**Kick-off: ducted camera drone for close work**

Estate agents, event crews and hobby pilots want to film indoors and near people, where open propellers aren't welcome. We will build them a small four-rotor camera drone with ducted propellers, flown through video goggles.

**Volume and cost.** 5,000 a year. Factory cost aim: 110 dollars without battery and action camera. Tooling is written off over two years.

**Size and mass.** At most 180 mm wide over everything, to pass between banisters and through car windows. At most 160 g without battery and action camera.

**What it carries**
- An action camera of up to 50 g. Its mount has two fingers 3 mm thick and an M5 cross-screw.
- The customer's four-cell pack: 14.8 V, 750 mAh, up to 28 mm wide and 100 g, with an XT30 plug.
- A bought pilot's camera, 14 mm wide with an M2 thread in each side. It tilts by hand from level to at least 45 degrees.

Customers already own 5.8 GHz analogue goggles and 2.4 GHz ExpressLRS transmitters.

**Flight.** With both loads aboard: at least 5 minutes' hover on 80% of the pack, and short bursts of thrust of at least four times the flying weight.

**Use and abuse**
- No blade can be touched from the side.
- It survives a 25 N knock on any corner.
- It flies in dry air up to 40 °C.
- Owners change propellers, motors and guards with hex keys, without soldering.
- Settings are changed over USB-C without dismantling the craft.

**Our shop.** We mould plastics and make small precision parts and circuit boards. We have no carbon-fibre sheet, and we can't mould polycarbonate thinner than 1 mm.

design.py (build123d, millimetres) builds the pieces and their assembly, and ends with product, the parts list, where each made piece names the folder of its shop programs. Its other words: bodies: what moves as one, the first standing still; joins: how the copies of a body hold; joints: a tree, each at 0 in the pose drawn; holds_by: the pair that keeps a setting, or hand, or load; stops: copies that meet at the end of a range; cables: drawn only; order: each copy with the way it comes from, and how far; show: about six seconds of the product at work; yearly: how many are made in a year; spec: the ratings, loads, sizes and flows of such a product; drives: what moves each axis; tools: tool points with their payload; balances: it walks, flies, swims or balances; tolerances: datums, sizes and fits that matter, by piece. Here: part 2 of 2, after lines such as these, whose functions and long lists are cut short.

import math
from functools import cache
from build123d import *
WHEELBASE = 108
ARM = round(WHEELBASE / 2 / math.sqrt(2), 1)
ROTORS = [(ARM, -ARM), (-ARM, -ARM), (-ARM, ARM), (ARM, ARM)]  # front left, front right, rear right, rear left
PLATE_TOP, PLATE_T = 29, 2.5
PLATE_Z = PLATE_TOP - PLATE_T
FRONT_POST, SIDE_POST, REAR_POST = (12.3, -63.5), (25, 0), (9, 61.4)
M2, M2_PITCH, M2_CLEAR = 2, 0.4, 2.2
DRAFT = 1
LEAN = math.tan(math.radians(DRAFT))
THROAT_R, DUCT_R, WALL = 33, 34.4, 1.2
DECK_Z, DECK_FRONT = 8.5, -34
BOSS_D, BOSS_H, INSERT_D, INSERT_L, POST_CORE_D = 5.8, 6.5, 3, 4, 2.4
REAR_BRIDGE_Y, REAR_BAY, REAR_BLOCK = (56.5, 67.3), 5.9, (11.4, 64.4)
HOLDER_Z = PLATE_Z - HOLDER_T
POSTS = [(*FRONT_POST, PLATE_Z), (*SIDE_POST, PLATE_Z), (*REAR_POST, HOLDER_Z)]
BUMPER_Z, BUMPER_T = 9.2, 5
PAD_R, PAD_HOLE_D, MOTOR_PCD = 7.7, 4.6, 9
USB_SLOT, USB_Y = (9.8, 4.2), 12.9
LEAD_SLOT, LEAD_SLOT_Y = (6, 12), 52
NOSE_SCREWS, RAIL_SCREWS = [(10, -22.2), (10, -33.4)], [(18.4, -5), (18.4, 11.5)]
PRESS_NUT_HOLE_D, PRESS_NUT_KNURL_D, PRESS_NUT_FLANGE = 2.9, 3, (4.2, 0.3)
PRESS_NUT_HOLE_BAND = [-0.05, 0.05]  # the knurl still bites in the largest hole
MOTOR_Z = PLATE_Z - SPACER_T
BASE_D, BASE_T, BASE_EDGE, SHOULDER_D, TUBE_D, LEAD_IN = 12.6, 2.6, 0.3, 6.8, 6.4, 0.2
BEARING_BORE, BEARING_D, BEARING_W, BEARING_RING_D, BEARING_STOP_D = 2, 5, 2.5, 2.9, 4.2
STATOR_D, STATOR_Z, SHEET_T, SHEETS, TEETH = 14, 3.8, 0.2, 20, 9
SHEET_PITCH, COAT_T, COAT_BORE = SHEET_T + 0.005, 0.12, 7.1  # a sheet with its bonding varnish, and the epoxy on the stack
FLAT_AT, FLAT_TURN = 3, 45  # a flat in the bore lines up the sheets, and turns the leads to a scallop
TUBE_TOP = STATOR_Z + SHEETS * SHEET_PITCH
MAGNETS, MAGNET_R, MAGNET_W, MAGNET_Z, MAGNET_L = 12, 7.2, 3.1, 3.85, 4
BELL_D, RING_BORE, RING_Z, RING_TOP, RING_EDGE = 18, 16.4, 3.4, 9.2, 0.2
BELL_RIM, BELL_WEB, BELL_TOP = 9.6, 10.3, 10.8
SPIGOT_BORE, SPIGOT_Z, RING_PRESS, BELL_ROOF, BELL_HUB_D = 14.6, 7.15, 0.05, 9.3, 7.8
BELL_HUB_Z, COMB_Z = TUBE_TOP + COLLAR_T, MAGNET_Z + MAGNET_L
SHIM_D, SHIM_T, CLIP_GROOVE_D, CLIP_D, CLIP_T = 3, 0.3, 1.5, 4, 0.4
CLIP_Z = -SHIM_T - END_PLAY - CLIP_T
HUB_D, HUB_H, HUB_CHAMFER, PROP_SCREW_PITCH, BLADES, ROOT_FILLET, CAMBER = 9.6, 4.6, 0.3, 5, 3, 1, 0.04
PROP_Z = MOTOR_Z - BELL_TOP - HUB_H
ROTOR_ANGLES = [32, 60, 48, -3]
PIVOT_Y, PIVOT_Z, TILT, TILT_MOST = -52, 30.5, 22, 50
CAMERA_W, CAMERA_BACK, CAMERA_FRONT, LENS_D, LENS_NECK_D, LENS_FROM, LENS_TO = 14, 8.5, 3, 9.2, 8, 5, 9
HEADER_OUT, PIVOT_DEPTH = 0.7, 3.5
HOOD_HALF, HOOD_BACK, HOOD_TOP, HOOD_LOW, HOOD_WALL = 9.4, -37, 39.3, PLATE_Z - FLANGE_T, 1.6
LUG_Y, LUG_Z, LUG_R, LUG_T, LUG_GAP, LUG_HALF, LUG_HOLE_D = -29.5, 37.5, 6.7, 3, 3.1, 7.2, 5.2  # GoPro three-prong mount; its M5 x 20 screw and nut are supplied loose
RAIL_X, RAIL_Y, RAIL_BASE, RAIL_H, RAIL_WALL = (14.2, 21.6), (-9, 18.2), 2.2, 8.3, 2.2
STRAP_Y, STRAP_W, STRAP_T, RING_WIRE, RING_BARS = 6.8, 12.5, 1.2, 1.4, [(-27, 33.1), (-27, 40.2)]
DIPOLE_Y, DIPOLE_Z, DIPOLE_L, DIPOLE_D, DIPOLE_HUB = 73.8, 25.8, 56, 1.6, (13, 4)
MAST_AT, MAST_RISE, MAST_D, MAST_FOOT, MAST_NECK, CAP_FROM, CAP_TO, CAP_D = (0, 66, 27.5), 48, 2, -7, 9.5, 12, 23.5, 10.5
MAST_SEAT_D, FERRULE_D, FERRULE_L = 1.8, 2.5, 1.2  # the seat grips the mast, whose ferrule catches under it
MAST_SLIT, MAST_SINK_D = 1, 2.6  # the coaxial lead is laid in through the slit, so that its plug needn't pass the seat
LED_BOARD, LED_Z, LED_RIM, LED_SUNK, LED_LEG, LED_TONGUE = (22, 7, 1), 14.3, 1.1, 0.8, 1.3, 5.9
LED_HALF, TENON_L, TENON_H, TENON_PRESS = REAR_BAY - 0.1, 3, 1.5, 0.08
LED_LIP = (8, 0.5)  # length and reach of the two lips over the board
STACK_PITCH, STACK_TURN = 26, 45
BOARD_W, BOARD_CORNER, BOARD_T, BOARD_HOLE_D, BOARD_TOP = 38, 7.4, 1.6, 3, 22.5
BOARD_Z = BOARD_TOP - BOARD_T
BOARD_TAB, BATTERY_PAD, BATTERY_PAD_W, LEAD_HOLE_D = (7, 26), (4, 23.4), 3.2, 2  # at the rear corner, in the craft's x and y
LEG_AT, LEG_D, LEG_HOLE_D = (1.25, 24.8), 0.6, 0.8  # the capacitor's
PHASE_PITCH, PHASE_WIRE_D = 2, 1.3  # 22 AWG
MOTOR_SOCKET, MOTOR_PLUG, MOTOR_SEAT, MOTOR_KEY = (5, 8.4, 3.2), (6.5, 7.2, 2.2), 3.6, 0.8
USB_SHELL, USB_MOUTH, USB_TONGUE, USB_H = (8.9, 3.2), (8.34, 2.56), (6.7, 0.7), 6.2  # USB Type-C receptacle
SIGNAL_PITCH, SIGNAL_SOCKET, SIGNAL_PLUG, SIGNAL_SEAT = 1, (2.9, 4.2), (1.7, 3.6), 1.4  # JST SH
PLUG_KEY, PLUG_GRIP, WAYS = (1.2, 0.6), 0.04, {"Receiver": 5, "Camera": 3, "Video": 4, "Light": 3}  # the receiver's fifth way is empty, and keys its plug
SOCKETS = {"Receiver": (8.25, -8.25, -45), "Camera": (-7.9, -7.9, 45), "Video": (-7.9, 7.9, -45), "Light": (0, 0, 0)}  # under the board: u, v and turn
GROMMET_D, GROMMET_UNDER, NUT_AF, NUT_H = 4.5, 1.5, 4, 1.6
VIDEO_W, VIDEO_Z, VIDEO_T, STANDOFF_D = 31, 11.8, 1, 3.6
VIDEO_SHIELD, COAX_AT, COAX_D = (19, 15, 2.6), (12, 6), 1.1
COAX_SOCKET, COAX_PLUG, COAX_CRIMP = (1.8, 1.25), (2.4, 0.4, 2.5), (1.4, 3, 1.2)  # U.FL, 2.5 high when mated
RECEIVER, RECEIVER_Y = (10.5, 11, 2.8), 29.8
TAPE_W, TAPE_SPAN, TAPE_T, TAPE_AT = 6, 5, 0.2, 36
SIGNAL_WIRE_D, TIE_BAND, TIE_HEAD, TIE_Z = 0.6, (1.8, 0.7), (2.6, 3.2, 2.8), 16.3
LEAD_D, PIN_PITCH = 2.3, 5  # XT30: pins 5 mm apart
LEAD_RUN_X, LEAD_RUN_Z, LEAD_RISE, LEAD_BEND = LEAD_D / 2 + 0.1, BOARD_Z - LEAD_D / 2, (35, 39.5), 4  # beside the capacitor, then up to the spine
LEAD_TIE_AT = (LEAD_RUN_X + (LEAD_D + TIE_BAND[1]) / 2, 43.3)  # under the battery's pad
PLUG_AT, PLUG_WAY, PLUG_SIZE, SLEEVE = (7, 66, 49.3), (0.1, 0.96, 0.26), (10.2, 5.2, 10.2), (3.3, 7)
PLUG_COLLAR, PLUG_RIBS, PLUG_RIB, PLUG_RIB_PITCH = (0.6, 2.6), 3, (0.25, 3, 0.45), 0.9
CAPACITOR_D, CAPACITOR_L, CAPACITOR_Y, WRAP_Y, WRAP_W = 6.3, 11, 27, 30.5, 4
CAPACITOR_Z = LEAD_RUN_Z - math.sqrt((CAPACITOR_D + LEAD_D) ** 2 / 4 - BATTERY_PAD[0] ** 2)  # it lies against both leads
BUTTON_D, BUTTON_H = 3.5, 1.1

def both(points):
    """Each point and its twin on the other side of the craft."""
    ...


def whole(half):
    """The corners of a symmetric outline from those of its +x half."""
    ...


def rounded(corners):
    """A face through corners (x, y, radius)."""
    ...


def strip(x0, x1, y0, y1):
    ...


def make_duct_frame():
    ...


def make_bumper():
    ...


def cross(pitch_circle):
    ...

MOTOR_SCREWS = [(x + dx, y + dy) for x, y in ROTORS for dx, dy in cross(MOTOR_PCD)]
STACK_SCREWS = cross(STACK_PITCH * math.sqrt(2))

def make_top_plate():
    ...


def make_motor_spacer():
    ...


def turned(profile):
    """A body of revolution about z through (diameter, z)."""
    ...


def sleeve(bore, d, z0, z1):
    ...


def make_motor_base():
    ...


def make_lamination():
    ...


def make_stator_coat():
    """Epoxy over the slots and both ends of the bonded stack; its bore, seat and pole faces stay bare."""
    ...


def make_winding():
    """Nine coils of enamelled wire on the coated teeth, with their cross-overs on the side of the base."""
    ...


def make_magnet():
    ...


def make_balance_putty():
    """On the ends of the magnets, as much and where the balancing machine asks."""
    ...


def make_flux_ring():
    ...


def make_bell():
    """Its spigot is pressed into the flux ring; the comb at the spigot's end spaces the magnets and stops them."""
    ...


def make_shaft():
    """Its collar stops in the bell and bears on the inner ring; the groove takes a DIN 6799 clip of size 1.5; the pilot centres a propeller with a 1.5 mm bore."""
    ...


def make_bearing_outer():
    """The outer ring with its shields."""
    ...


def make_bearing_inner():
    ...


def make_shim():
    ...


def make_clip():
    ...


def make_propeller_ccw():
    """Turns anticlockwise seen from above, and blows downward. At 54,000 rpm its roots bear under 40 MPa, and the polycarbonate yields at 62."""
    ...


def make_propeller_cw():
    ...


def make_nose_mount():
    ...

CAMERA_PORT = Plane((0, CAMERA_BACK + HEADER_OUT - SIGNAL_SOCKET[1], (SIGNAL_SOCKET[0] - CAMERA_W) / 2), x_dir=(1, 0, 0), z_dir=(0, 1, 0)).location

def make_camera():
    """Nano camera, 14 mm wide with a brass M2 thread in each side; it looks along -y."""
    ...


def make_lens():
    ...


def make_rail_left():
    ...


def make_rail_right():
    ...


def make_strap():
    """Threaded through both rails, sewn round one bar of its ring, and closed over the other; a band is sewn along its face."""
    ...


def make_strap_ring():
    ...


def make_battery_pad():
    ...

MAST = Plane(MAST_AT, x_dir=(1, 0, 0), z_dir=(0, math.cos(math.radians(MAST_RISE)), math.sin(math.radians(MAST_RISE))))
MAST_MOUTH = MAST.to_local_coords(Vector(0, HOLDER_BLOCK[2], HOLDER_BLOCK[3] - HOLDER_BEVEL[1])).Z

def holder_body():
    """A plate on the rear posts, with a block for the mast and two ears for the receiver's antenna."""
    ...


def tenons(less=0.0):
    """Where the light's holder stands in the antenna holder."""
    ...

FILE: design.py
def antenna_holder_blank():
    ends = [MAST.from_local_coords((0, 0, z)) for z in (MAST_FOOT, MAST_MOUTH + 1)]
    with BuildPart() as holder:
        add(holder_body())
        with Locations(both([REAR_POST])):
            Hole(M2_CLEAR / 2)
        extrude(tenons(TENON_PRESS), amount=TENON_H, mode=Mode.SUBTRACT)
        with BuildPart(mode=Mode.SUBTRACT):
            with BuildSketch(Plane.YZ):
                add(rounded([(ends[0].Y, ends[0].Z), (DIPOLE_Y, ends[0].Z), (DIPOLE_Y, ends[1].Z), (ends[1].Y, ends[1].Z)]))
            extrude(amount=MAST_SLIT, both=True)
            with BuildSketch(Plane.XZ):
                add(rounded(whole([(MAST_SLIT / 2 + (ends[1].Z - end.Z) * LEAN, end.Z) for end in ends])))
            extrude(amount=-DIPOLE_Y, mode=Mode.INTERSECT)
    return holder.part


def make_antenna_holder():
    with BuildPart() as holder:
        add(antenna_holder_blank())
        with Locations(MAST.offset(MAST_MOUTH)):
            CounterSinkHole(MAST_SEAT_D / 2, MAST_SINK_D / 2, depth=MAST_MOUTH - MAST_FOOT + 1, counter_sink_angle=90)
    return holder.part


def make_video_antenna():
    ferrule = [(MAST_SEAT_D - 0.2, MAST_FOOT), (FERRULE_D, MAST_FOOT + FERRULE_L * 0.75), (FERRULE_D, MAST_FOOT + FERRULE_L), (MAST_D, MAST_FOOT + FERRULE_L)]
    return turned([(0, MAST_FOOT), *ferrule, (MAST_D, MAST_NECK), (4, MAST_NECK), (4.4, CAP_FROM), (CAP_D, CAP_FROM, 1), (CAP_D, CAP_TO, 0.8), (0, CAP_TO)])


def make_dipole():
    return turned([(0, -DIPOLE_L / 2), (DIPOLE_D, -DIPOLE_L / 2, 0.3), (DIPOLE_D, DIPOLE_L / 2, 0.3), (0, DIPOLE_L / 2)])


def make_dipole_hub():
    (long, d), end = DIPOLE_HUB, DIPOLE_D + 1
    return turned([(DIPOLE_D, -long / 2), (end, -long / 2), (d + 0.3, 0, 12), (end, long / 2), (DIPOLE_D, long / 2)])


def led_holder_body():
    # A frame for the light, on a tongue between the rear posts; it hangs on the antenna holder, so that the duct frame comes off without it
    wide, floor, front, back = LED_BOARD[0], DECK_Z + WALL, REAR_BLOCK[1], REAR_BRIDGE_Y[1]
    with BuildPart() as holder:
        with BuildSketch(Plane.XZ.offset(-back)):
            add(rounded([(x, z, 1) for x, z in strip(-wide / 2 - LED_RIM, wide / 2 + LED_RIM, floor, 2 * LED_Z - floor)]))
        extrude(amount=back - front)
        with BuildSketch(Plane.XZ.offset(-front)):
            add(rounded(strip(-LED_HALF, LED_HALF, floor, 2 * LED_Z - floor)))
        extrude(amount=LED_TONGUE, taper=DRAFT / 1.5)
        # Two legs bear on the antenna holder, and their tenons are pressed into it
        with BuildSketch(Plane.XZ.offset(TENON_L - back)):
            with Locations(both([(LED_HALF - LED_LEG / 2, LED_Z)])):
                Rectangle(LED_LEG, HOLDER_Z - LED_Z, align=(Align.CENTER, Align.MIN))
        extrude(amount=LED_TONGUE - 1, taper=DRAFT / 1.5)
        extrude(tenons(), amount=LED_Z - HOLDER_Z)
        extrude(tenons(), amount=TENON_H)
    return holder.part


def make_led_holder():
    (wide, high, thick), (long, reach), back = LED_BOARD, LED_LIP, REAR_BRIDGE_Y[1]
    with BuildPart() as holder:
        add(led_holder_body())
        for size, deep, taper in (((wide, high, 0.5), thick + LED_SUNK, 0), ((9, 6, 1), 14, DRAFT)):
            with BuildSketch(Plane.XZ.offset(-back)):
                with Locations((0, LED_Z)):
                    RectangleRounded(*size)
            extrude(amount=deep, taper=taper, mode=Mode.SUBTRACT)
        with BuildSketch(Plane.YZ):
            for s in (1, -1):
                lip = [(-LED_SUNK, -0.3), (-LED_SUNK, reach), (0.4 - LED_SUNK, reach), (0, 0.1), (0, -0.3)]
                add(rounded([(back + y, LED_Z + s * (high / 2 - z)) for y, z in lip]))
        extrude(amount=long / 2, both=True)
    return holder.part


def make_led_board():
    with BuildPart() as board:
        with BuildSketch():
            RectangleRounded(*LED_BOARD[:2], 0.5)
        extrude(amount=LED_BOARD[2])
    return board.part


def in_stack(x, y):
    """A point of the craft as u and v of the stack's boards."""
    return tuple(Vector(x, y).rotate(Axis.Z, -STACK_TURN))[:2]


def controller_outline():
    """26 x 26 mm whoop pattern, with a tab for the battery's leads."""
    half, end = BOARD_TAB
    with BuildPart() as board:
        with BuildSketch() as outline:
            Rectangle(BOARD_W, BOARD_W)
            chamfer(outline.vertices(), BOARD_CORNER)
            Rectangle(2 * half, end, rotation=-STACK_TURN, align=(Align.CENTER, Align.MIN))
            fillet(outline.vertices(), 1)
        extrude(amount=BOARD_T)
        with GridLocations(STACK_PITCH, STACK_PITCH, 2, 2):
            Hole(BOARD_HOLE_D / 2)
    return board.part


def make_controller():
    """Flight controller and four speed controllers."""
    with BuildPart() as board:
        add(controller_outline())
        for place, d in ((BATTERY_PAD, LEAD_HOLE_D), (LEG_AT, LEG_HOLE_D)):
            with Locations([in_stack(*p) for p in both([place])]):
                Hole(d / 2)
    return board.part


def make_motor_plug(less=0.0):
    """Keyed by its two cut corners; it lies in its socket, whose mouth is at x = 0."""
    (long, wide, high), middle = MOTOR_PLUG, MOTOR_SOCKET[2] / 2
    y, z = (wide - less) / 2, (high - less) / 2
    with BuildPart() as plug:
        with BuildSketch(Plane.YZ.offset(-MOTOR_SEAT)):
            add(rounded(whole([(y, middle - z), (y, middle + z - MOTOR_KEY), (y - MOTOR_KEY, middle + z)])))
        extrude(amount=long)
    return plug.part


def make_motor_socket():
    with BuildPart() as socket:
        Box(*MOTOR_SOCKET, align=(Align.MAX, Align.CENTER, Align.MIN))
        add(make_motor_plug(PLUG_GRIP), mode=Mode.SUBTRACT)
    return socket.part


def make_signal_plug(ways, less=0.0):
    """Crimp housing, keyed by its rib; it stands in its socket."""
    deep, long = SIGNAL_PLUG
    with BuildPart() as plug:
        with BuildSketch(Plane.XY.offset(SIGNAL_SEAT)):
            Rectangle((ways + 1) * SIGNAL_PITCH - less, deep - less)
            with Locations((0, deep / 2)):
                Rectangle(*PLUG_KEY)
        extrude(amount=long)
    return plug.part


def make_signal_socket(ways):
    with BuildPart() as socket:
        Box((ways + 2) * SIGNAL_PITCH, *SIGNAL_SOCKET, align=(Align.CENTER, Align.CENTER, Align.MIN))
        add(make_signal_plug(ways, PLUG_GRIP), mode=Mode.SUBTRACT)
    return socket.part


def make_usb_socket():
    with BuildPart() as socket:
        with BuildSketch():
            SlotOverall(*USB_SHELL)
        extrude(amount=USB_H)
        with BuildSketch(Plane.XY.offset(USB_H)):
            SlotOverall(*USB_MOUTH)
        extrude(amount=0.8 - USB_H, mode=Mode.SUBTRACT)
        with BuildSketch():
            Rectangle(*USB_TONGUE)
        extrude(amount=USB_H - 1)
    return socket.part


def make_wire_tape():
    """Holds a motor's three wires under its arm, two against the plate and one below them."""
    d, t = PHASE_WIRE_D, TAPE_T
    with BuildPart() as tape:
        with BuildSketch(Plane.YZ):
            add(rounded(whole([(d / 2, -1.9 * d), (d + 0.05, -0.7 * d), (d + 0.05, 0), (TAPE_SPAN / 2, 0), (TAPE_SPAN / 2, -t), (d + 0.05 + t, -t),
                               (d + 0.05 + t, -0.7 * d - t / 4), (d / 2 + 0.7 * t, -1.9 * d - t)])))
        extrude(amount=TAPE_W / 2, both=True)
    return tape.part


def make_cable_tie():
    """Drawn tight round a stack spacer and three wires on its -x side."""
    (wide, thick), r = TIE_BAND, STANDOFF_D / 2
    with BuildPart() as tie:
        with BuildSketch():
            with Locations((-SIGNAL_WIRE_D / 2, 0)):
                SlotCenterToCenter(SIGNAL_WIRE_D, STANDOFF_D + 2 * thick)
                SlotCenterToCenter(SIGNAL_WIRE_D, STANDOFF_D, mode=Mode.SUBTRACT)
        extrude(amount=wide / 2, both=True)
        with Locations((r + thick / 2, 0, 0)):
            Box(*TIE_HEAD, align=(Align.MIN, Align.CENTER, Align.CENTER))
    return tie.part


def bundle(more):
    """The outline round the capacitor and the leads beside it, that much larger."""
    x, rise, big, small = BATTERY_PAD[0], LEAD_RUN_Z - CAPACITOR_Z, CAPACITOR_D / 2 + more, LEAD_D / 2 + more
    toward, spread = math.atan2(rise, x), math.acos((big - small) / math.hypot(x, rise))
    under, over = ((math.cos(toward + s * spread), math.sin(toward + s * spread)) for s in (-1, 1))
    corners = [(big * under[0], big * under[1]), *[(x + small * c, rise + small * s) for c, s in (under, over)], (big * over[0], big * over[1])]
    with BuildSketch() as face:
        Circle(big)
        with Locations(both([(x, rise)])):
            Circle(small)
        add(rounded(whole(corners)))
    return Pos(0, CAPACITOR_Z) * face.sketch


def make_lead_tie():
    """Through two holes of the spine it draws both leads against the plate, which then takes the pull on their plug."""
    (wide, thick), half, low = TIE_BAND, LEAD_RUN_X + LEAD_D / 2, PLATE_Z - LEAD_D
    with BuildPart() as tie:
        with BuildSketch(Plane.XZ):
            for more, mode in ((thick, Mode.ADD), (0, Mode.SUBTRACT)):
                add(rounded(whole([(half + more, low - more, LEAD_D / 2 + more), (half + more, PLATE_TOP + more, 0.1 + more)])), mode=mode)
        extrude(amount=wide / 2, both=True)
        with Locations(Plane((0, 0, low - thick / 2), x_dir=(0, 0, -1), z_dir=(0, 1, 0))):
            Box(*TIE_HEAD, align=(Align.MIN, Align.CENTER, Align.CENTER))
    return tie.part


def make_capacitor_tape():
    """Wound round the capacitor and both leads, between the board and their tie, so that its legs don't shake."""
    with BuildPart() as tape:
        with BuildSketch(Plane.XZ.offset(-WRAP_Y)):
            for more, mode in ((TAPE_T, Mode.ADD), (0, Mode.SUBTRACT)):
                add(bundle(more), mode=mode)
        extrude(amount=WRAP_W / 2, both=True)
    return tape.part


def make_grommet():
    top = PLATE_Z - NUT_H - BOARD_Z
    return turned([(M2 + 0.1, -GROMMET_UNDER), (GROMMET_D, -GROMMET_UNDER, 0.4), (GROMMET_D, 0), (BOARD_HOLE_D, 0),
                   (BOARD_HOLE_D, BOARD_T), (GROMMET_D, BOARD_T), (GROMMET_D, top, 0.4), (M2 + 0.1, top)])


def make_standoff():
    return sleeve(M2_CLEAR, STANDOFF_D, VIDEO_Z + VIDEO_T, BOARD_Z - GROMMET_UNDER)


def make_video_transmitter():
    with BuildPart() as unit:
        with BuildSketch():
            RectangleRounded(VIDEO_W, VIDEO_W, 2.5)
        extrude(amount=VIDEO_T)
        with GridLocations(STACK_PITCH, STACK_PITCH, 2, 2):
            Hole(M2_CLEAR / 2)
        Box(*VIDEO_SHIELD, align=(Align.CENTER, Align.CENTER, Align.MAX))
        with Locations(COAX_AT):
            Cylinder(COAX_SOCKET[0] / 2, COAX_SOCKET[1], align=(Align.CENTER, Align.CENTER, Align.MAX))
    return unit.part


def make_antenna_plug():
    """It hangs under the transmitter, and its crimp points to the tail."""
    (d, near, far), (bore, deep) = COAX_PLUG, COAX_SOCKET
    with BuildPart() as plug:
        add(turned([(0, -far), (d, -far), (d, -near), (bore - PLUG_GRIP, -near), (bore - PLUG_GRIP, -deep), (0, -deep)]))
        with Locations((0, 0, -far)):
            Box(*COAX_CRIMP, align=(Align.CENTER, Align.MIN, Align.MIN))
    return plug.part


def make_receiver():
    with BuildPart() as unit:
        Box(*RECEIVER, align=(Align.CENTER, Align.CENTER, Align.MAX))
        fillet(unit.edges().filter_by(Axis.Y), 1)
    return unit.part


PLUG = Plane(PLUG_AT, x_dir=(PLUG_WAY[1], -PLUG_WAY[0], 0), z_dir=PLUG_WAY)

def make_plug():
    """XT30 plug with its cover; the pins stand in its shroud, whose round end keys the poles."""
    (wide, high, long), (start, collar) = PLUG_SIZE, PLUG_COLLAR
    with BuildPart() as plug:
        with BuildSketch():
            RectangleRounded(wide, high, 1)
        extrude(amount=long)
        with BuildSketch(Plane.XY.offset(start)):
            RectangleRounded(wide + 0.6, high + 0.4, 1)
        extrude(amount=collar)
        with Locations(both([(wide / 2 + 0.3 + PLUG_RIB[0] / 2, 0, start + collar / 2 + (k - (PLUG_RIBS - 1) / 2) * PLUG_RIB_PITCH) for k in range(PLUG_RIBS)])):
            Box(*PLUG_RIB)
        with BuildSketch(Plane.XY.offset(long)):
            add(rounded([(x, y, 1.8 if x > 0 else 0.3) for x, y in strip(0.7 - wide / 2, wide / 2 - 0.7, 0.7 - high / 2, high / 2 - 0.7)]))
            with GridLocations(PIN_PITCH, 0, 2, 1):
                Circle(1, mode=Mode.SUBTRACT)
        extrude(amount=-6, mode=Mode.SUBTRACT)
    return plug.part


def wire(d, corners, radius):
    """Round wire through corners, with bends of that radius."""
    with BuildPart() as body:
        with BuildLine() as path:
            FilletPolyline(*corners, radius=radius)
        with BuildSketch(Plane(path.line @ 0, z_dir=path.line % 0)):
            Circle(d / 2)
        sweep(path=path.line)
    return body.part


def on_board(u, v, z):
    """A point of the stack's boards in the craft."""
    return Vector(u, v, z).rotate(Axis.Z, STACK_TURN)


def make_lead(side):
    """From its pad under the controller, into whose hole its strands are soldered, past the capacitor, along the spine and up through the plate to the plug."""
    (x, y), (low, high), near, spine = BATTERY_PAD, LEAD_RISE, side * LEAD_RUN_X, PLATE_Z - LEAD_D / 2
    pin = lambda back: PLUG.from_local_coords((side * PIN_PITCH / 2, 0, -back))
    return wire(LEAD_D, [(side * x, y - BATTERY_PAD_W / 2, LEAD_RUN_Z), (side * x, low, LEAD_RUN_Z), (near, high, spine), (near, LEAD_SLOT_Y - 2, spine),
                         (near, LEAD_SLOT_Y - 1.4, PLATE_TOP + LEAD_BEND), pin(SLEEVE[1] + 3.5), pin(0)], LEAD_BEND)


def make_red_lead():
    return make_lead(-1)


def make_black_lead():
    return make_lead(1)


def make_shrink_sleeve():
    return sleeve(LEAD_D, SLEEVE[0], -SLEEVE[1], 0)


def make_capacitor():
    """Its short legs stand in their own holes of the controller's tab."""
    x, y = LEG_AT[0], LEG_AT[1] - (LEG_HOLE_D - LEG_D) / 2
    with BuildPart() as capacitor:
        with BuildSketch(Plane((0, CAPACITOR_Y, CAPACITOR_Z), z_dir=(0, 1, 0))):
            Circle(CAPACITOR_D / 2)
        extrude(amount=CAPACITOR_L)
        fillet(capacitor.edges().filter_by(GeomType.CIRCLE), 0.5)
        for s in (1, -1):
            add(wire(LEG_D, [(s * x, CAPACITOR_Y + 1, CAPACITOR_Z), (s * x, y, CAPACITOR_Z), (s * x, y, BOARD_TOP + 0.5)], 1))
    return capacitor.part


def make_screw(length, head_d=BUTTON_D, head_h=BUTTON_H, key=1.3):
    """M2 screw with a hexagon socket: a button head, or a cap if it is higher."""
    crown = [(head_d, head_h, 0.2)] if head_h > BUTTON_H else [(head_d, 0.25), (head_d - 0.8, head_h, 0.9)]
    with BuildPart() as screw:
        add(turned([(0, -length), (M2 - 0.5, -length), (M2, 0.25 - length), (M2, 0), (head_d, 0), *crown, (0, head_h)]))
        with BuildSketch(Plane.XY.offset(head_h)):
            RegularPolygon(key / 2, 6, major_radius=False)
        extrude(amount=-0.9, mode=Mode.SUBTRACT)
    return screw.part


def make_nut():
    with BuildPart() as nut:
        with BuildSketch():
            RegularPolygon(NUT_AF / 2, 6, major_radius=False)
            Circle(M2 / 2, mode=Mode.SUBTRACT)
        extrude(amount=NUT_H)
    return nut.part


def make_press_nut():
    (d, t), long = PRESS_NUT_FLANGE, PLATE_T - 0.1
    return turned([(M2, t), (d, t), (d, 0), (PRESS_NUT_KNURL_D, 0), (PRESS_NUT_KNURL_D, 0.3 - long), (PRESS_NUT_HOLE_D - 0.2, -long), (M2, -long)])


def make_insert():
    return sleeve(M2, INSERT_D, -INSERT_L, 0)


FLIP = Rot(180, 0, 0)
STATORS = [Pos(x, y, MOTOR_Z) * Rot(0, 0, math.degrees(math.atan2(-y, -x)) + FLAT_TURN) * FLIP for x, y in ROTORS]  # each flat faces the middle of the craft
CORES = [at * Rot(0, 0, FLAT_TURN) for at in STATORS]
BELLS = [Pos(x, y, MOTOR_Z) * Rot(0, 0, a) * FLIP for (x, y), a in zip(ROTORS, ROTOR_ANGLES)]
PROPS = [Pos(x, y, PROP_Z) * Rot(0, 0, a) for (x, y), a in zip(ROTORS, ROTOR_ANGLES)]
CAMERA = Pos(0, PIVOT_Y, PIVOT_Z) * Rot(-TILT, 0, 0)
STACK = Rot(0, 0, STACK_TURN)
ARMS = [Rot(0, 0, math.degrees(math.atan2(y, x))) for x, y in ROTORS]
TIES = STACK_SCREWS[3], STACK_SCREWS[1]  # front and rear
DIPOLE = Pos(0, DIPOLE_Y, DIPOLE_Z) * Rot(0, 90, 0)
LIGHT = Pos(0, REAR_BRIDGE_Y[1] - LED_BOARD[2] - LED_SUNK, LED_Z) * Rot(-90, 0, 0)
VIDEO = Pos(0, 0, VIDEO_Z) * STACK
MOTOR_PORTS = [arm * Pos(BOARD_W / 2, 0, BOARD_TOP) for arm in ARMS]
PORTS = {name: Pos(0, 0, BOARD_Z) * STACK * Pos(u, v, 0) * Rot(0, 0, turn) * FLIP for name, (u, v, turn) in SOCKETS.items()}
UNIT_PORTS = {"Camera": CAMERA * CAMERA_PORT, "Light": LIGHT * FLIP,
              "Video": VIDEO * Plane((SIGNAL_SOCKET[1] - VIDEO_W / 2, 0, -SIGNAL_SOCKET[0] / 2), x_dir=(0, 1, 0), z_dir=(-1, 0, 0)).location}
COAX_PORT = Pos(on_board(*COAX_AT, VIDEO_Z))

if __name__ == "__main__":
    bumper, spacer, base, lamination, winding, magnet = make_bumper(), make_motor_spacer(), make_motor_base(), make_lamination(), make_winding(), make_magnet()
    flux_ring, bell, shaft, outer, inner, shim, clip = make_flux_ring(), make_bell(), make_shaft(), make_bearing_outer(), make_bearing_inner(), make_shim(), make_clip()
    ccw, cw, grommet, standoff, nut, press_nut, insert = make_propeller_ccw(), make_propeller_cw(), make_grommet(), make_standoff(), make_nut(), make_press_nut(), make_insert()
    screw5, screw6, screw8, screw20, cap7, shrink = make_screw(5), make_screw(6), make_screw(8), make_screw(20), make_screw(7, 3.8, 2, 1.5), make_shrink_sleeve()
    coat, putty, tape, tie, seats = make_stator_coat(), make_balance_putty(), make_wire_tape(), make_cable_tie(), (0, TUBE_TOP - BEARING_W)
    motor_socket, motor_plug = make_motor_socket(), make_motor_plug()
    sockets, plugs = ({name: make(ways) for name, ways in WAYS.items()} for make in (make_signal_socket, make_signal_plug))
    assembly = Compound(children=[
        Pos(0, 0, PLATE_Z) * make_top_plate(),  # Top plate-1
        Pos(0, 0, 0) * make_duct_frame(),  # Duct frame-1
        *[Pos(x, y, z) * insert for x, y, z in both(POSTS)],  # Insert
        *[Rot(0, 0, a) * Pos(0, 0, BUMPER_Z) * bumper for a in (0, 180)],  # Bumper
        *[Pos(x, y, PLATE_TOP) * screw6 for x, y in both([FRONT_POST, SIDE_POST])],  # Frame screw
        *[Pos(x, y, PLATE_TOP) * screw8 for x, y in both([REAR_POST])],  # Tail screw
        *[Pos(x, y, MOTOR_Z) * spacer for x, y in ROTORS],  # Motor spacer
        *[at * base for at in STATORS],  # Motor base
        *[at * Pos(0, 0, STATOR_Z + k * SHEET_PITCH) * lamination for at in CORES for k in range(SHEETS)],  # Lamination
        *[at * coat for at in CORES],  # Stator coat
        *[at * winding for at in CORES],  # Winding
        *[at * Pos(0, 0, z) * outer for at in STATORS for z in seats],  # Bearing outer ring
        *[at * Pos(0, 0, z) * inner for at in STATORS for z in seats],  # Bearing inner ring
        *[at * bell for at in BELLS],  # Bell
        *[at * flux_ring for at in BELLS],  # Flux ring
        *[at * Rot(0, 0, k * 360 / MAGNETS) * magnet for at in BELLS for k in range(MAGNETS)],  # Magnet
        *[at * putty for at in BELLS],  # Balance putty
        *[at * shaft for at in BELLS],  # Shaft
        *[at * Pos(0, 0, -SHIM_T) * shim for at in STATORS],  # Shim
        *[Pos(x, y, MOTOR_Z - CLIP_Z) * FLIP * clip for x, y in ROTORS],  # Shaft clip
        *[Pos(x, y, PLATE_TOP) * screw6 for x, y in MOTOR_SCREWS],  # Motor screw
        *[at * ccw for at in PROPS[::2]],  # Propeller CCW
        *[at * cw for at in PROPS[1::2]],  # Propeller CW
        *[at * Pos(s * PROP_SCREW_PITCH / 2, 0, 0) * FLIP * cap7 for at in PROPS for s in (1, -1)],  # Propeller screw
        Pos(0, 0, 0) * make_nose_mount(),  # Nose mount-1
        *[Pos(x, y, PLATE_TOP) * press_nut for x, y in both(NOSE_SCREWS)],  # Press nut
        *[Pos(x, y, PLATE_Z) * FLIP * press_nut for x, y in both(RAIL_SCREWS)],  # Press nut
        *[Pos(x, y, HOOD_LOW) * FLIP * screw5 for x, y in both(NOSE_SCREWS)],  # Nose screw
        CAMERA * make_camera(),  # Camera-1
        CAMERA * make_lens(),  # Lens-1
        UNIT_PORTS["Camera"] * sockets["Camera"],  # Camera header-1
        *[CAMERA * Rot(0, s * 90, 0) * Pos(0, 0, HOOD_HALF) * screw5 for s in (1, -1)],  # Camera screw
        Pos(0, 0, PLATE_TOP) * make_rail_left(),  # Left rail-1
        Pos(0, 0, PLATE_TOP) * make_rail_right(),  # Right rail-1
        *[Pos(x, y, PLATE_TOP + RAIL_BASE) * screw5 for x, y in both(RAIL_SCREWS)],  # Rail screw
        Pos(0, 0, 0) * make_strap(),  # Strap-1
        Pos(0, 0, 0) * make_strap_ring(),  # Strap ring-1
        Pos(0, 0, PLATE_TOP) * make_battery_pad(),  # Battery pad-1
        Pos(0, 0, 0) * make_antenna_holder(),  # Antenna holder-1
        MAST.location * make_video_antenna(),  # Video antenna-1
        DIPOLE * make_dipole(),  # Receiver antenna-1
        DIPOLE * make_dipole_hub(),  # Receiver antenna hub-1
        Pos(0, 0, 0) * make_led_holder(),  # LED holder-1
        LIGHT * make_led_board(),  # LED board-1
        Pos(0, 0, BOARD_Z) * STACK * make_controller(),  # Controller-1
        *[at * motor_socket for at in MOTOR_PORTS],  # Motor socket
        *[at * motor_plug for at in MOTOR_PORTS],  # Motor plug
        *[ports["Light"] * sockets["Light"] for ports in (UNIT_PORTS, PORTS)],  # Light socket
        *[ports["Light"] * plugs["Light"] for ports in (UNIT_PORTS, PORTS)],  # Light plug
        PORTS["Camera"] * sockets["Camera"],  # Camera socket-1
        *[ports["Camera"] * plugs["Camera"] for ports in (UNIT_PORTS, PORTS)],  # Camera plug
        PORTS["Video"] * sockets["Video"],  # Video socket-1
        *[ports["Video"] * plugs["Video"] for ports in (UNIT_PORTS, PORTS)],  # Video plug
        PORTS["Receiver"] * sockets["Receiver"],  # Receiver socket-1
        PORTS["Receiver"] * plugs["Receiver"],  # Receiver plug-1
        Pos(0, USB_Y, BOARD_TOP) * make_usb_socket(),  # USB socket-1
        *[arm * Pos(TAPE_AT, 0, PLATE_Z) * tape for arm in ARMS],  # Wire tape
        *[Pos(x, y, BOARD_Z) * grommet for x, y in STACK_SCREWS],  # Grommet
        *[Pos(x, y, PLATE_TOP) * screw20 for x, y in STACK_SCREWS],  # Stack screw
        *[Pos(x, y, PLATE_Z - NUT_H) * nut for x, y in STACK_SCREWS],  # Plate nut
        *[Pos(x, y, 0) * standoff for x, y in STACK_SCREWS],  # Stack spacer
        *[Pos(x, y, TIE_Z) * tie for x, y in TIES],  # Cable tie
        VIDEO * make_video_transmitter(),  # Video transmitter-1
        UNIT_PORTS["Video"] * sockets["Video"],  # Transmitter header-1
        COAX_PORT * make_antenna_plug(),  # Antenna plug-1
        *[Pos(x, y, VIDEO_Z) * FLIP * nut for x, y in STACK_SCREWS],  # Stack nut
        Pos(0, RECEIVER_Y, PLATE_Z) * make_receiver(),  # Receiver-1
        Pos(0, 0, 0) * make_red_lead(),  # Red lead-1
        Pos(0, 0, 0) * make_black_lead(),  # Black lead-1
        Pos(0, LEAD_TIE_AT[1], 0) * make_lead_tie(),  # Lead tie-1
        *[PLUG.location * Pos(s * PIN_PITCH / 2, 0, 0) * shrink for s in (-1, 1)],  # Shrink sleeve
        PLUG.location * make_plug(),  # Battery plug-1
        Pos(0, 0, 0) * make_capacitor(),  # Capacitor-1
        Pos(0, 0, 0) * make_capacitor_tape(),  # Capacitor tape-1
    ])


RED, BLACK, ANODISED, LOCKED = "#ee2a28 plastic", "black plastic", "black anodised", "class 10.9, with thread lock patch"
DRY = "class 10.9, with nylon patch"  # DIN 267-28: it grips by friction, is harmless to polycarbonate and ABS, and bears being undone


def made(folder, material, finish, **more):
    return {"folder": folder, "material": material, "finish": finish, **more}


def bought(name, material, finish, grams, **more):
    return {"bought": name, "material": material, "finish": finish, "grams": grams, **more}


def thread(male, start, end):
    return {"male": male, "d": M2, "pitch": M2_PITCH, "from": start, "to": end}


def button_screw(length, finish="nickel", grade=LOCKED):
    return bought(f"button head socket screw M2 x {length}, {grade}", "steel", finish, round(0.06 + 0.02 * length, 2), threads=[thread(True, [0, 0, 0], [0, 0, -length])])


def header(name):
    return bought(f"upright JST SH header, {WAYS[name]} pins at 1 mm", "PA6", "white plastic", round(0.03 + 0.01 * WAYS[name], 2))


def crimp_plug(name):
    return bought(f"JST SH crimp plug, {WAYS[name]} pins at 1 mm", "PA6", "white plastic", round(0.01 * WAYS[name], 2))


VIDEO_UNIT, CABLE_TIE = "video transmitter 5.8 GHz 400 mW, 5 V 2 W", bought("miniature cable tie 1.8 wide", "PA6", BLACK, 0.05)
BEARING, CAMERA_UNIT = "ball bearing MR52ZZ 2 x 5 x 2.5", "nano FPV camera 1200 TVL, 5 V 0.6 W"
STRAP_UNIT, DIPOLE_UNIT = "hook-and-loop battery strap 180 mm with ring", "T antenna 2.4 GHz with U.FL lead"
pieces = {
    "Top plate": made("top_plate", "FR4", "#353433 plastic"),
    "Duct frame": made("duct_frame", "PA6", "#151517 plastic"),  # PA12
    "Insert": {"bought": "INSERT M2x4"},
    "Bumper": made("bumper", "foam", "#f23a36 foam"),  # EVA foam
    "Frame screw": button_screw(6),
    "Tail screw": button_screw(8),  # also clamps the soft antenna holder, so it relies on its thread lock
    "Motor spacer": made("motor_spacer", "phenolic laminate", "#353433 plastic"),
    "Motor base": made("motor_base", "aluminium 6061-T6", ANODISED, threads=[thread(False, [x, y, 0], [x, y, BASE_T]) for x, y in cross(MOTOR_PCD)]),
    "Lamination": made("lamination", "electrical steel NO20", "steel"),  # silicon steel rolled to 0.2 mm, for 5.4 kHz
    "Stator coat": bought("insulating epoxy resin for stators, dipped 0.12 thick and baked", "resin", "#5f8f46 paint", 0.08),
    "Winding": bought("stator winding of enamelled copper wire for a 1404 brushless motor, 4500 KV, 16.8 V 14 A", "copper", "copper", 1.3),
    "Bearing outer ring": bought(BEARING, "steel", "steel", 0.14),
    "Bearing inner ring": bought(BEARING, "steel", "steel", 0.06),
    "Bell": made("bell", "aluminium 6061-T6", ANODISED, threads=[thread(False, [x, y, BELL_TOP], [x, y, BELL_HUB_Z]) for x, y in both([(PROP_SCREW_PITCH / 2, 0)])]),
    "Flux ring": made("flux_ring", "mild steel S235", "blackened steel"),
    "Magnet": bought("arc magnet N52H 4 x 3.1 x 1", "neodymium", "#55524e paint", 0.09),
    "Balance putty": bought("epoxy resin balancing putty", "resin", "#2f62b0 paint", 0.004),
    "Shaft": made("shaft", "stainless steel 420", "stainless steel"),
    "Shim": bought("shim washer 2 x 3, chosen from a set of 0.2 to 0.4 in steps of 0.05", "brass", "brass", 0.01),
    "Shaft clip": {"bought": "DIN6799 1.5"},
    "Motor screw": button_screw(6),
    # Stock propellers with the standard T-mount, balanced by their maker and sold by the set for replacing after crashes
    **{f"Propeller {hand}": bought(f"three-blade propeller D63, {hand}, T-mount with 1.5 mm bore", "PC", "clear", 1.4) for hand in ("CCW", "CW")},
    "Propeller screw": bought(f"socket cap screw M2 x 7, {DRY}", "steel", "nickel", 0.28, threads=[thread(True, [0, 0, 0], [0, 0, -7])]),
    "Nose mount": made("nose_mount", "TPU", RED),
    "Press nut": bought("knurled press nut M2", "steel", "blackened steel", 0.11, threads=[thread(False, [0, 0, PRESS_NUT_FLANGE[1]], [0, 0, 0.1 - PLATE_T])]),
    "Nose screw": button_screw(5, "blackened steel"),
    "Camera": bought(CAMERA_UNIT, "ABS", BLACK, 3.8, threads=[thread(False, [s * CAMERA_W / 2, 0, 0], [s * (CAMERA_W / 2 - PIVOT_DEPTH), 0, 0]) for s in (1, -1)]),
    "Lens": bought(CAMERA_UNIT, "glass", "#16222e plastic", 0.02),
    "Camera header": bought(CAMERA_UNIT, "PA6", "white plastic", 0.06),
    "Camera screw": button_screw(5, "blackened steel", DRY),
    "Left rail": made("rail_left", "TPU", RED),
    "Right rail": made("rail_right", "TPU", RED),
    "Rail screw": button_screw(5),
    "Strap": bought(STRAP_UNIT, "fabric", "#77787b fabric", 3, inside="black fabric"),
    "Strap ring": bought(STRAP_UNIT, "steel", "chrome", 0.6),
    "Battery pad": made("battery_pad", "rubber", "black rubber"),
    "Antenna holder": made("antenna_holder", "TPU", RED),
    "Video antenna": bought("circularly polarised antenna 5.8 GHz with U.FL lead", "ABS", RED, 2.2),
    "Receiver antenna": bought(DIPOLE_UNIT, "PVC", "white plastic", 0.4),
    "Receiver antenna hub": bought(DIPOLE_UNIT, "PVC", BLACK, 0.4),
    "LED holder": made("led_holder", "TPU", BLACK),
    "LED board": made("led_board", "FR4", BLACK),
    "Controller": made("controller", "FR4", BLACK),
    **{f"{name} socket": header(name) for name in WAYS},
    **{f"{name} plug": crimp_plug(name) for name in WAYS},
    "Motor socket": bought("keyed motor socket, 3 gold pins of 1 mm at 2 mm, 9 A, 15 A peak", "PA6", BLACK, 0.2),
    "Motor plug": bought("keyed motor plug, 3 gold bushes of 1 mm at 2 mm, 9 A, 15 A peak", "PA6", BLACK, 0.15),
    "USB socket": bought("upright USB-C receptacle", "stainless steel", "stainless steel", 0.4),  # the strap is undone and drawn aside to reach it
    "Wire tape": bought("cloth tape 6 x 9", "fabric", "black fabric", 0.01),
    "Capacitor tape": bought("cloth tape 4 x 30", "fabric", "black fabric", 0.02),
    "Cable tie": CABLE_TIE,
    "Lead tie": CABLE_TIE,
    "Grommet": bought("damping grommet M2", "silicone", "#2f7fc0 rubber", 0.07),
    "Stack screw": button_screw(20, "blackened steel"),
    "Plate nut": {"bought": "ISO4032 M2"},
    "Stack spacer": bought("nylon spacer 2.2 x 3.6 x 6.6", "PA6", BLACK, 0.05),
    "Video transmitter": bought(VIDEO_UNIT, "FR4", "#123040 plastic", 3.6),
    "Transmitter header": bought(VIDEO_UNIT, "PA6", "white plastic", 0.07),
    "Antenna plug": bought("U.FL crimp plug", "brass", "gold", 0.03),
    "Stack nut": bought("nylon nut M2", "PA6", BLACK, 0.02, threads=[thread(False, [0, 0, 0], [0, 0, NUT_H])]),
    "Receiver": bought("ELRS receiver 2.4 GHz in shrink sleeve, 5 V 0.4 W", "FR4", BLACK, 0.9),
    "Red lead": bought("copper wire 18 AWG in red silicone", "copper", "#ee3a24 rubber", 1),
    "Black lead": bought("copper wire 18 AWG in black silicone", "copper", "black rubber", 1),
    "Shrink sleeve": bought("heat-shrink sleeve 3 x 7", "rubber", "black rubber", 0.04),
    "Battery plug": bought("XT30 plug with cover, 30 A", "PA6", "#262628 plastic", 1.3),
    "Capacitor": bought("polymer electrolytic capacitor 220 uF 25 V, 25 milliohm, 3 A ripple", "aluminium", BLACK, 0.6),
}
UP, DOWN, FORE, AFT, LEFT, RIGHT = [0, 0, 1], [0, 0, -1], [0, -1, 0], [0, 1, 0], [1, 0, 0], [-1, 0, 0]
ROTOR_NAMES, HANDS = ["front left", "front right", "rear right", "rear left"], ["CCW-1", "CW-1", "CCW-2", "CW-2"]
MOTORS = range(len(ROTORS))


def copies(name, count, group=0):
    """The names of that many copies; the groups are counted from 0."""
    return [f"{name}-{group * count + n + 1}" for n in range(count)]


def one(name, motor):
    return f"{name}-{motor + 1}"


def put(names, way=None, travel=15, **more):
    return {"put": [names] if isinstance(names, str) else names, **({"from": list(way), "travel": travel} if way else {}), **more}


def group(name, steps, way, travel=30):
    return [{"group": name, "steps": steps}, put("@" + name, way, travel)]


def plug_in(name, port):
    return put(name, [round(v, 4) for v in Plane(port).z_dir], 6)


def rotor_body(k):
    return [one("Bell", k), one("Flux ring", k), one("Shaft", k), one("Shim", k), one("Shaft clip", k), one("Balance putty", k), "Propeller " + HANDS[k],
            *copies("Magnet", MAGNETS, k), *copies("Bearing inner ring", 2, k), *copies("Propeller screw", 2, k)]


def motor_joins(k):
    base, bell, shaft, ring, sheets = one("Motor base", k), one("Bell", k), one("Shaft", k), one("Flux ring", k), copies("Lamination", SHEETS, k)
    return [*[[a, b, "glue"] for a, b in zip(sheets, sheets[1:])], *[[sheet, base, "glue"] for sheet in (sheets[0], sheets[-1])],
            [one("Stator coat", k), sheets[0], "glue"], [one("Winding", k), one("Stator coat", k), "tie"],
            *[[outer, base, "press"] for outer in copies("Bearing outer ring", 2, k)],
            *[[inner, shaft, "press"] for inner in copies("Bearing inner ring", 2, k)],  # a push fit by hand, so that the rotor draws out
            [shaft, bell, "press"], [bell, ring, "press"], *[[magnet, ring, "glue"] for magnet in copies("Magnet", MAGNETS, k)], [one("Balance putty", k), ring, "glue"],
            [one("Shaft clip", k), shaft, "snap"], [one("Wire tape", k), "Top plate-1", "glue"], [one("Motor socket", k), "Controller-1", "solder"]]


def motor_steps(k):
    """The sheets are stacked on a mandrel with their flat, baked together, coated and wound. The finished rotor is spun and balanced to G6.3."""
    first, *sheets = copies("Lamination", SHEETS, k)
    stack = [put(first), *[put(sheet, DOWN, 5) for sheet in sheets], put(one("Stator coat", k), in_place="poured"), put(one("Winding", k), in_place="wound")]
    rotor = [put(one("Bell", k)), put(one("Shaft", k), UP, 20), put(one("Flux ring", k), UP, 10), put(copies("Magnet", MAGNETS, k), UP, 10),
             put(one("Balance putty", k), in_place="poured")]
    bearings = zip(copies("Bearing outer ring", 2, k), copies("Bearing inner ring", 2, k))
    return group(f"motor {k + 1}", [put(one("Motor base", k)), *[put(list(rings), way, 10) for rings, way in zip(bearings, (UP, DOWN))],
                                    *group(f"stator {k + 1}", stack, DOWN, 12), *group(f"rotor {k + 1}", rotor, DOWN, 20),
                                    put(one("Shim", k), UP, 6), put(one("Shaft clip", k), RIGHT, 12)], DOWN)


def cable(d, finish, *points):
    """Through points of the frame, or (body, point); at each it runs from the one before to the one after."""
    named = [p if isinstance(p[0], str) else ("frame", p) for p in (p if isinstance(p, tuple) else tuple(p) for p in points)]
    at = [Vector(p) for _, p in named]
    ways = [((b - p).normalized() + (p - a).normalized()).normalized() for a, p, b in zip([at[0] * 2 - at[1]] + at, at, at[1:] + [at[-1] * 2 - at[-2]])]
    return {"d": d, "finish": finish + " rubber", "through": [[body, [round(v, 2) for v in p], [round(v, 3) for v in way]] for (body, _), p, way in zip(named, at, ways)]}


def motor_wires(k):
    """Three phases from the coils, out through a scallop of the base clear of the bell, and under the inner arm to their plug."""
    far, d, wires = WHEELBASE / 2, PHASE_WIRE_D, []
    end, mouth = BOARD_W / 2 - MOTOR_SEAT + MOTOR_PLUG[0], BOARD_TOP + MOTOR_SOCKET[2] / 2
    for n in (-1, 0, 1):
        level = PLATE_Z - d / 2 - (0 if n else 0.87 * d)
        run = [(far - 5.4, d, MOTOR_Z - 2.5), (far - 7.5, d, MOTOR_Z - 1.7), (far - 11, 0.8 * d, level - 0.7), *[(TAPE_AT + s * TAPE_W / 2, d / 2, level) for s in (1, 0, -1)],
               (end + 6, 1.1 * d, mouth + 0.3), (end + 2, PHASE_PITCH, mouth), (end, PHASE_PITCH, mouth)]
        wires.append(cable(d, "black", *((ARMS[k] * Pos(u, n * pitch, z)).position for u, pitch, z in run)))
    return wires


def through_tie(tie, n):
    """Wire n of three, upward through a cable tie."""
    (x, y), turn = TIES[tie], math.radians(17 * (n - 1))
    r = (STANDOFF_D + SIGNAL_WIRE_D) / 2
    return [(x - r * math.cos(turn), y + r * math.sin(turn), TIE_Z + s * TIE_BAND[0] / 2) for s in (-1, 0, 1)]


def out_of(port, name, n, reach=0.9):
    """Wire n of a plug, from its crimp straight outward."""
    return [(port * Pos((n - (WAYS[name] - 1) / 2) * SIGNAL_PITCH, 0, SIGNAL_SEAT + SIGNAL_PLUG[1] + z)).position for z in (0, reach)]


def signal_wires():
    """Camera, transmitter, receiver and light, and the leads of both antennas."""
    wires, middle, low = [], PLATE_Z - RECEIVER[2] / 2, VIDEO_Z + VIDEO_T + 0.8
    for n, colour in enumerate(("red", "yellow", "black")):
        k, back = n - 1, [("camera", tuple(p)) for p in out_of(UNIT_PORTS["Camera"], "Camera", n)]
        slack = [(k, -42, 18), (k, -39.5, 12.6), (0.8 * k, -34.5, 11.8), (0.8 * k - 0.5, -30, 14), (0.8 * k - 1.5, -26, 17.2), (0.5 * k - 3, -21.3 + 0.4 * k, 18.6)]
        wires.append(cable(SIGNAL_WIRE_D, colour, *back, *slack, *through_tie(0, n)[::-1], (0.4 * k - 2, -16.2 + 0.6 * k, low), (0.5 * k - 0.7, -13.2 + k, low),
                           *out_of(PORTS["Camera"], "Camera", n)[::-1]))
    for n, colour in enumerate(("red", "yellow", "green", "black")):
        k, edge = n - 1.5, -VIDEO_W / 2
        wires.append(cable(SIGNAL_WIRE_D, colour, *out_of(PORTS["Video"], "Video", n), on_board(0.6 * k - 9.6, 6 - 0.7 * k, low), on_board(edge + 2.5, 2 - k, low + 0.6),
                           on_board(edge - 1.3, -k, low + 0.4), on_board(edge - 2.8, -k, VIDEO_Z + 0.4), *out_of(UNIT_PORTS["Video"], "Video", 3 - n, 0.6)[::-1]))
    for n, colour in enumerate(("red", "white", "yellow", "black")):
        k = n - 1.5
        (end, near), y = out_of(PORTS["Receiver"], "Receiver", n), RECEIVER_Y - 3 + 0.7 * k
        wires.append(cable(SIGNAL_WIRE_D, colour, (RECEIVER[0] / 2, y, middle), (7.3 + 0.2 * k, y - 0.3, 24.7), (9 + 0.5 * k, y - 2, 22.3), (9.4 + 0.7 * k, 21.5, 19.3),
                           (9.2 + 0.7 * k, 15, 17.7), (10.4 + 0.8 * k, 8, 14.8), (end.X, 2.4, low), near, end))
    for n, colour in enumerate(("red", "white", "black")):
        k = n - 1
        wires.append(cable(SIGNAL_WIRE_D, colour, *out_of(PORTS["Light"], "Light", n), (0.7 * k - 0.6, 2.6 + 0.7 * k, low), (0.7 * k - 2.8, 9.5, 16.2),
                           (0.5 * k - 2.9, 15.3, 18.2 + 0.3 * k), *through_tie(1, n)[::-1], (0.6 * k - 2.7, 20.5 + 0.4 * k, 13.7), (0.7 * k - 1.4, 26, 12.9),
                           (0.7 * k - 1.4, 38, 12.9), (0.8 * k - 1, 48, 12), *out_of(UNIT_PORTS["Light"], "Light", n, 4.5)[::-1]))
    foot, crimp = MAST.from_local_coords((0, 0, MAST_FOOT)), (COAX_PORT * Pos(0, COAX_CRIMP[1], COAX_CRIMP[2] / 2 - COAX_PLUG[2])).position
    wires.append(cable(COAX_D, "black", foot, foot - MAST.z_dir * 2.5, (1, 55, 19.6), (1.8, 50.5, 16.6), (1.8, 45, 13.8), (1.5, 38, 12.9), (1.9, 29, 12.4), (3.5, 22.5, 10.5),
                       crimp + Vector(0, 2, 0), crimp))
    wires.append(cable(0.8, "grey", (0, DIPOLE_Y, DIPOLE_Z - DIPOLE_HUB[1] / 2), (0.6, DIPOLE_Y - 1.5, 22.4), (2.6, 66, 22.2), (3.2, 58, 22.4), (4.1, 50, 24.5), (4.1, LEAD_TIE_AT[1], middle),
                       (4.1, RECEIVER_Y + RECEIVER[1] / 2, middle)))
    return wires


PLUGGED = [*zip(copies("Motor plug", 4), copies("Motor socket", 4)), *zip(copies("Light plug", 2), copies("Light socket", 2)), ("Receiver plug-1", "Receiver socket-1"),
           *zip(copies("Camera plug", 2), ("Camera header-1", "Camera socket-1")), *zip(copies("Video plug", 2), ("Transmitter header-1", "Video socket-1")),
           ("Antenna plug-1", "Video transmitter-1")]
product = {
    "name": "Ducted camera quadcopter",
    "yearly": 5000,
    "pieces": pieces,
    "bodies": {"frame": ["Top plate-1"], **{f"{ROTOR_NAMES[k]} rotor": rotor_body(k) for k in MOTORS},
               "camera": ["Camera-1", "Lens-1", "Camera header-1", "Camera plug-1", *copies("Camera screw", 2)]},

    "joins": [
        *[join for k in MOTORS for join in motor_joins(k)],
        *[[insert, "Duct frame-1", "press"] for insert in copies("Insert", 6)],  # knurled, and melted into their seats
        *[[bumper, "Duct frame-1", "glue"] for bumper in copies("Bumper", 2)],  # double-sided tape
        *[[nut, "Top plate-1", "press"] for nut in copies("Press nut", 8)],
        ["Battery pad-1", "Top plate-1", "glue"], ["Receiver-1", "Top plate-1", "glue"],  # double-sided tape
        ["LED holder-1", "Antenna holder-1", "press"], ["LED board-1", "LED holder-1", "snap"],
        ["Video antenna-1", "Antenna holder-1", "snap"], ["Receiver antenna-1", "Antenna holder-1", "snap"],
        ["Capacitor-1", "Controller-1", "solder"], ["Capacitor tape-1", "Capacitor-1", "glue"], *[["Capacitor tape-1", lead, "tie"] for lead in ("Red lead-1", "Black lead-1")],
        *[[lead, end, "solder"] for lead in ("Red lead-1", "Black lead-1") for end in ("Controller-1", "Battery plug-1")],
        *[[socket, "Controller-1", "solder"] for socket in ("USB socket-1", "Receiver socket-1", "Camera socket-1", "Video socket-1", "Light socket-2")],
        ["Light socket-1", "LED board-1", "solder"],
        *[[*pair, "press"] for pair in PLUGGED],  # plugged by hand and held by their detents
        ["Shrink sleeve-1", "Red lead-1", "crimp"], ["Shrink sleeve-2", "Black lead-1", "crimp"],  # shrunk on with hot air
        ["Cable tie-1", "Stack spacer-4", "tie"], ["Cable tie-2", "Stack spacer-2", "tie"], *[["Lead tie-1", held, "tie"] for held in ("Top plate-1", "Red lead-1", "Black lead-1")],
    ],
    # The flux ring is held by its press fit alone, so spigot and bore are finish turned to IT7
    "tolerances": {**{name: {"features": [{"at": [d / 2, 0, (COMB_Z + RING_TOP) / 2], "size": band}]}
                      for name, d, band in (("Bell", RING_BORE + RING_PRESS, "h7"), ("Flux ring", RING_BORE, "H7"))},
                   "Top plate": {"features": [{"at": [x, y, PLATE_T / 2], "size": PRESS_NUT_HOLE_BAND} for x, y in both(NOSE_SCREWS + RAIL_SCREWS)]}},
    "joints": [
        *[{"name": f"{name} rotor", "type": "hinge", "on": "frame", "moves": f"{name} rotor", "at": [x, y, MOTOR_Z], "axis": UP} for name, (x, y) in zip(ROTOR_NAMES, ROTORS)],
        {"name": "camera tilt", "type": "hinge", "on": "frame", "moves": "camera", "at": [0, PIVOT_Y, PIVOT_Z], "axis": RIGHT, "range": [-TILT, TILT_MOST - TILT],
         "holds_by": ["Nose mount-1", "Camera-1"]},
    ],
    "stops": [{"joint": "camera tilt", "at": at, "between": ["Camera-1", "Nose mount-1"]} for at in (-TILT, TILT_MOST - TILT)],
    # 4500 rpm a volt give 2.1 mN m an ampere: 7 A steadily, 14 A at most, and 66,600 rpm unloaded at 14.8 V.
    # With battery and action camera a rotor hovers at 0.7 N, 23,000 rpm and 3 A; full throttle gives up to 4 N at 54,000 rpm and 13 A.
    "drives": [{"joint": f"{ROTOR_NAMES[k]} rotor", "by": [one("Winding", k), copies("Magnet", MAGNETS, k)[0]], "rated": 0.015, "peak": 0.03, "speed": 66600 * 6} for k in MOTORS],
    "tools": [{"on": "Nose mount-1", "at": [0, LUG_Y, LUG_Z], "payload_kg": 0.05}, {"on": "Top plate-1", "at": [0, STRAP_Y, PLATE_TOP], "payload_kg": 0.1}],  # action camera, battery
    "balances": True,
    # Main rail: four cells, 14.8 V (16.8 V full); 5 A in a hover, 28 A in a climb, 52 A for seconds.
    # Two shunts, 0.5 milliohm together, measure it, and after two seconds the processor throttles back to the plug's 30 A.
    # The capacitor and an 18 V clamp diode lie across it: a step of 52 A lifts it by 1.3 V.
    # 10 V rail: a regulator for the four gate drivers, 0.1 A.
    # 5 V rail, from the pack only: the step-down converter, 2 A; camera 0.12 A, transmitter 0.4 A, light 0.15 A, and the 4.7 V rail.
    # 4.7 V rail, by a diode each from the 5 V rail and from USB, which gives no more than these 0.28 A: receiver 0.08 A, and the 3.3 V rail.
    # 3.3 V rail: a regulator, 0.6 A; processors, inertial sensor and display overlay take 0.2 A.
    # USB: a TVS array under the socket clamps both data lines.
    # The pack is sold apart, and its processor watches the pack's voltage.
    # Each motor: three half bridges on the controller, a keyed plug at the board's edge, and three 22 AWG wires under the arm; no brake or encoder.
    # Two transistors of 4.5 milliohm, hot, carry each motor's current: the board sheds 1.8 W at 4 x 7 A, about 20 K; 4 x 14 A make 7.1 W, about 1 K a second.
    # Camera: three wires with a slack loop, tied to the front spacer. Transmitter: four wires and the antenna's lead, both plugged on its underside.
    # Light: three wires, tied to the rear spacer. All three leads have a plug at each end, and nothing is wired to the duct frame.
    # Receiver: four wires to serial port 3, in a plug of five ways that can't be swapped with the transmitter's. There is no stop button: its disarm signal or its silence stops the motors.
    "cables": [*[phase for k in MOTORS for phase in motor_wires(k)], *signal_wires()],
    "order": [
        put("Top plate-1"), put(copies("Stack screw", 4), UP, 25), put(copies("Plate nut", 4), DOWN, 25), put(copies("Press nut", 4), UP, 6), put(copies("Press nut", 4, 1), DOWN, 6),
        put(["Left rail-1", "Right rail-1"], UP), put(copies("Rail screw", 4), UP),
        *group("nose", [put("Nose mount-1"), *group("camera", [put(["Camera-1", "Lens-1", "Camera header-1"]), plug_in("Camera plug-1", UNIT_PORTS["Camera"])], DOWN, 25),
                        put("Camera screw-1", LEFT), put("Camera screw-2", RIGHT)], DOWN),
        put(copies("Nose screw", 4), DOWN),
        put(copies("Motor spacer", 4), DOWN), *[step for k in MOTORS for step in motor_steps(k)], put(copies("Motor screw", 16), UP), put("Receiver-1", DOWN),
        *group("controller", [put("Controller-1"), put(["USB socket-1", *copies("Motor socket", 4)], UP),
                              put(["Receiver socket-1", "Camera socket-1", "Video socket-1", "Light socket-2"], DOWN), put(copies("Grommet", 4), DOWN), put("Capacitor-1", DOWN)], DOWN),
        put("Red lead-1", in_place="threaded"), put("Black lead-1", in_place="threaded"), put("Capacitor tape-1", in_place="wound"), put("Lead tie-1", in_place="tied"),
        put("Battery pad-1", UP), put(copies("Shrink sleeve", 2), PLUG_WAY, 12), put("Battery plug-1", PLUG_WAY),
        *[plug_in(one("Motor plug", k), MOTOR_PORTS[k] * Rot(0, 90, 0)) for k in MOTORS], put(copies("Wire tape", 4), DOWN),
        *group("tail", [put("Antenna holder-1"), put(["Receiver antenna-1", "Receiver antenna hub-1"], UP, 12), put("Video antenna-1", MAST.z_dir, 20), put("LED holder-1", DOWN),
                        *group("light", [put("LED board-1"), put("Light socket-1", FORE), put("Light plug-1", FORE)], AFT, 15)], DOWN, 40),
        put(["Receiver plug-1", "Camera plug-2", "Video plug-2", "Light plug-2"], DOWN), put(copies("Stack spacer", 4), DOWN), put(copies("Cable tie", 2), in_place="tied"),
        put(["Video transmitter-1", "Transmitter header-1"], DOWN), put(copies("Stack nut", 4), DOWN), plug_in("Video plug-1", UNIT_PORTS["Video"]), put("Antenna plug-1", DOWN),
        *group("duct frame", [put("Duct frame-1"), put(copies("Insert", 6), UP)], DOWN, 40),
        put(copies("Frame screw", 4) + copies("Tail screw", 2), UP),
        put("Bumper-1", LEFT, 40), put("Bumper-2", RIGHT, 40),
        put(["Propeller " + hand for hand in HANDS], DOWN, 25), put(copies("Propeller screw", 8), DOWN, 25),
        put(["Strap-1", "Strap ring-1"], in_place="threaded"),
    ],
    "show": [
        {"move": {"camera tilt": -TILT}, "seconds": 0.7},
        {"move": {"camera tilt": TILT_MOST - TILT}, "seconds": 1},
        {"light": True, "seconds": 0.4},
        {"move": {"camera tilt": 0, **{f"{name} rotor": 360 * (-1) ** k for k, name in enumerate(ROTOR_NAMES)}}, "seconds": 1},
        {"move": {f"{name} rotor": 3600 * (-1) ** k for k, name in enumerate(ROTOR_NAMES)}, "seconds": 3, "steady": True},
    ],
    # Full thrust of each rotor, battery and action camera at the 6 g that this gives, and a knock on a duct's corner
    "spec": {"grams": 138, "volts": 14.8, "size": [158, None, None],
             "loads": [*[{"on": one("Bell", k), "newtons": 4, "way": UP} for k in MOTORS], {"on": "Top plate-1", "newtons": 6, "way": DOWN, "at": [0, STRAP_Y, PLATE_TOP]},
                       {"on": "Nose mount-1", "newtons": 3, "way": DOWN, "at": [0, LUG_Y, LUG_Z]},
                       {"on": "Duct frame-1", "newtons": 25, "way": [-1, 1, 0], "at": [ARM + DUCT_R / math.sqrt(2), -ARM - DUCT_R / math.sqrt(2), BUMPER_Z + BUMPER_T / 2]}]},
}
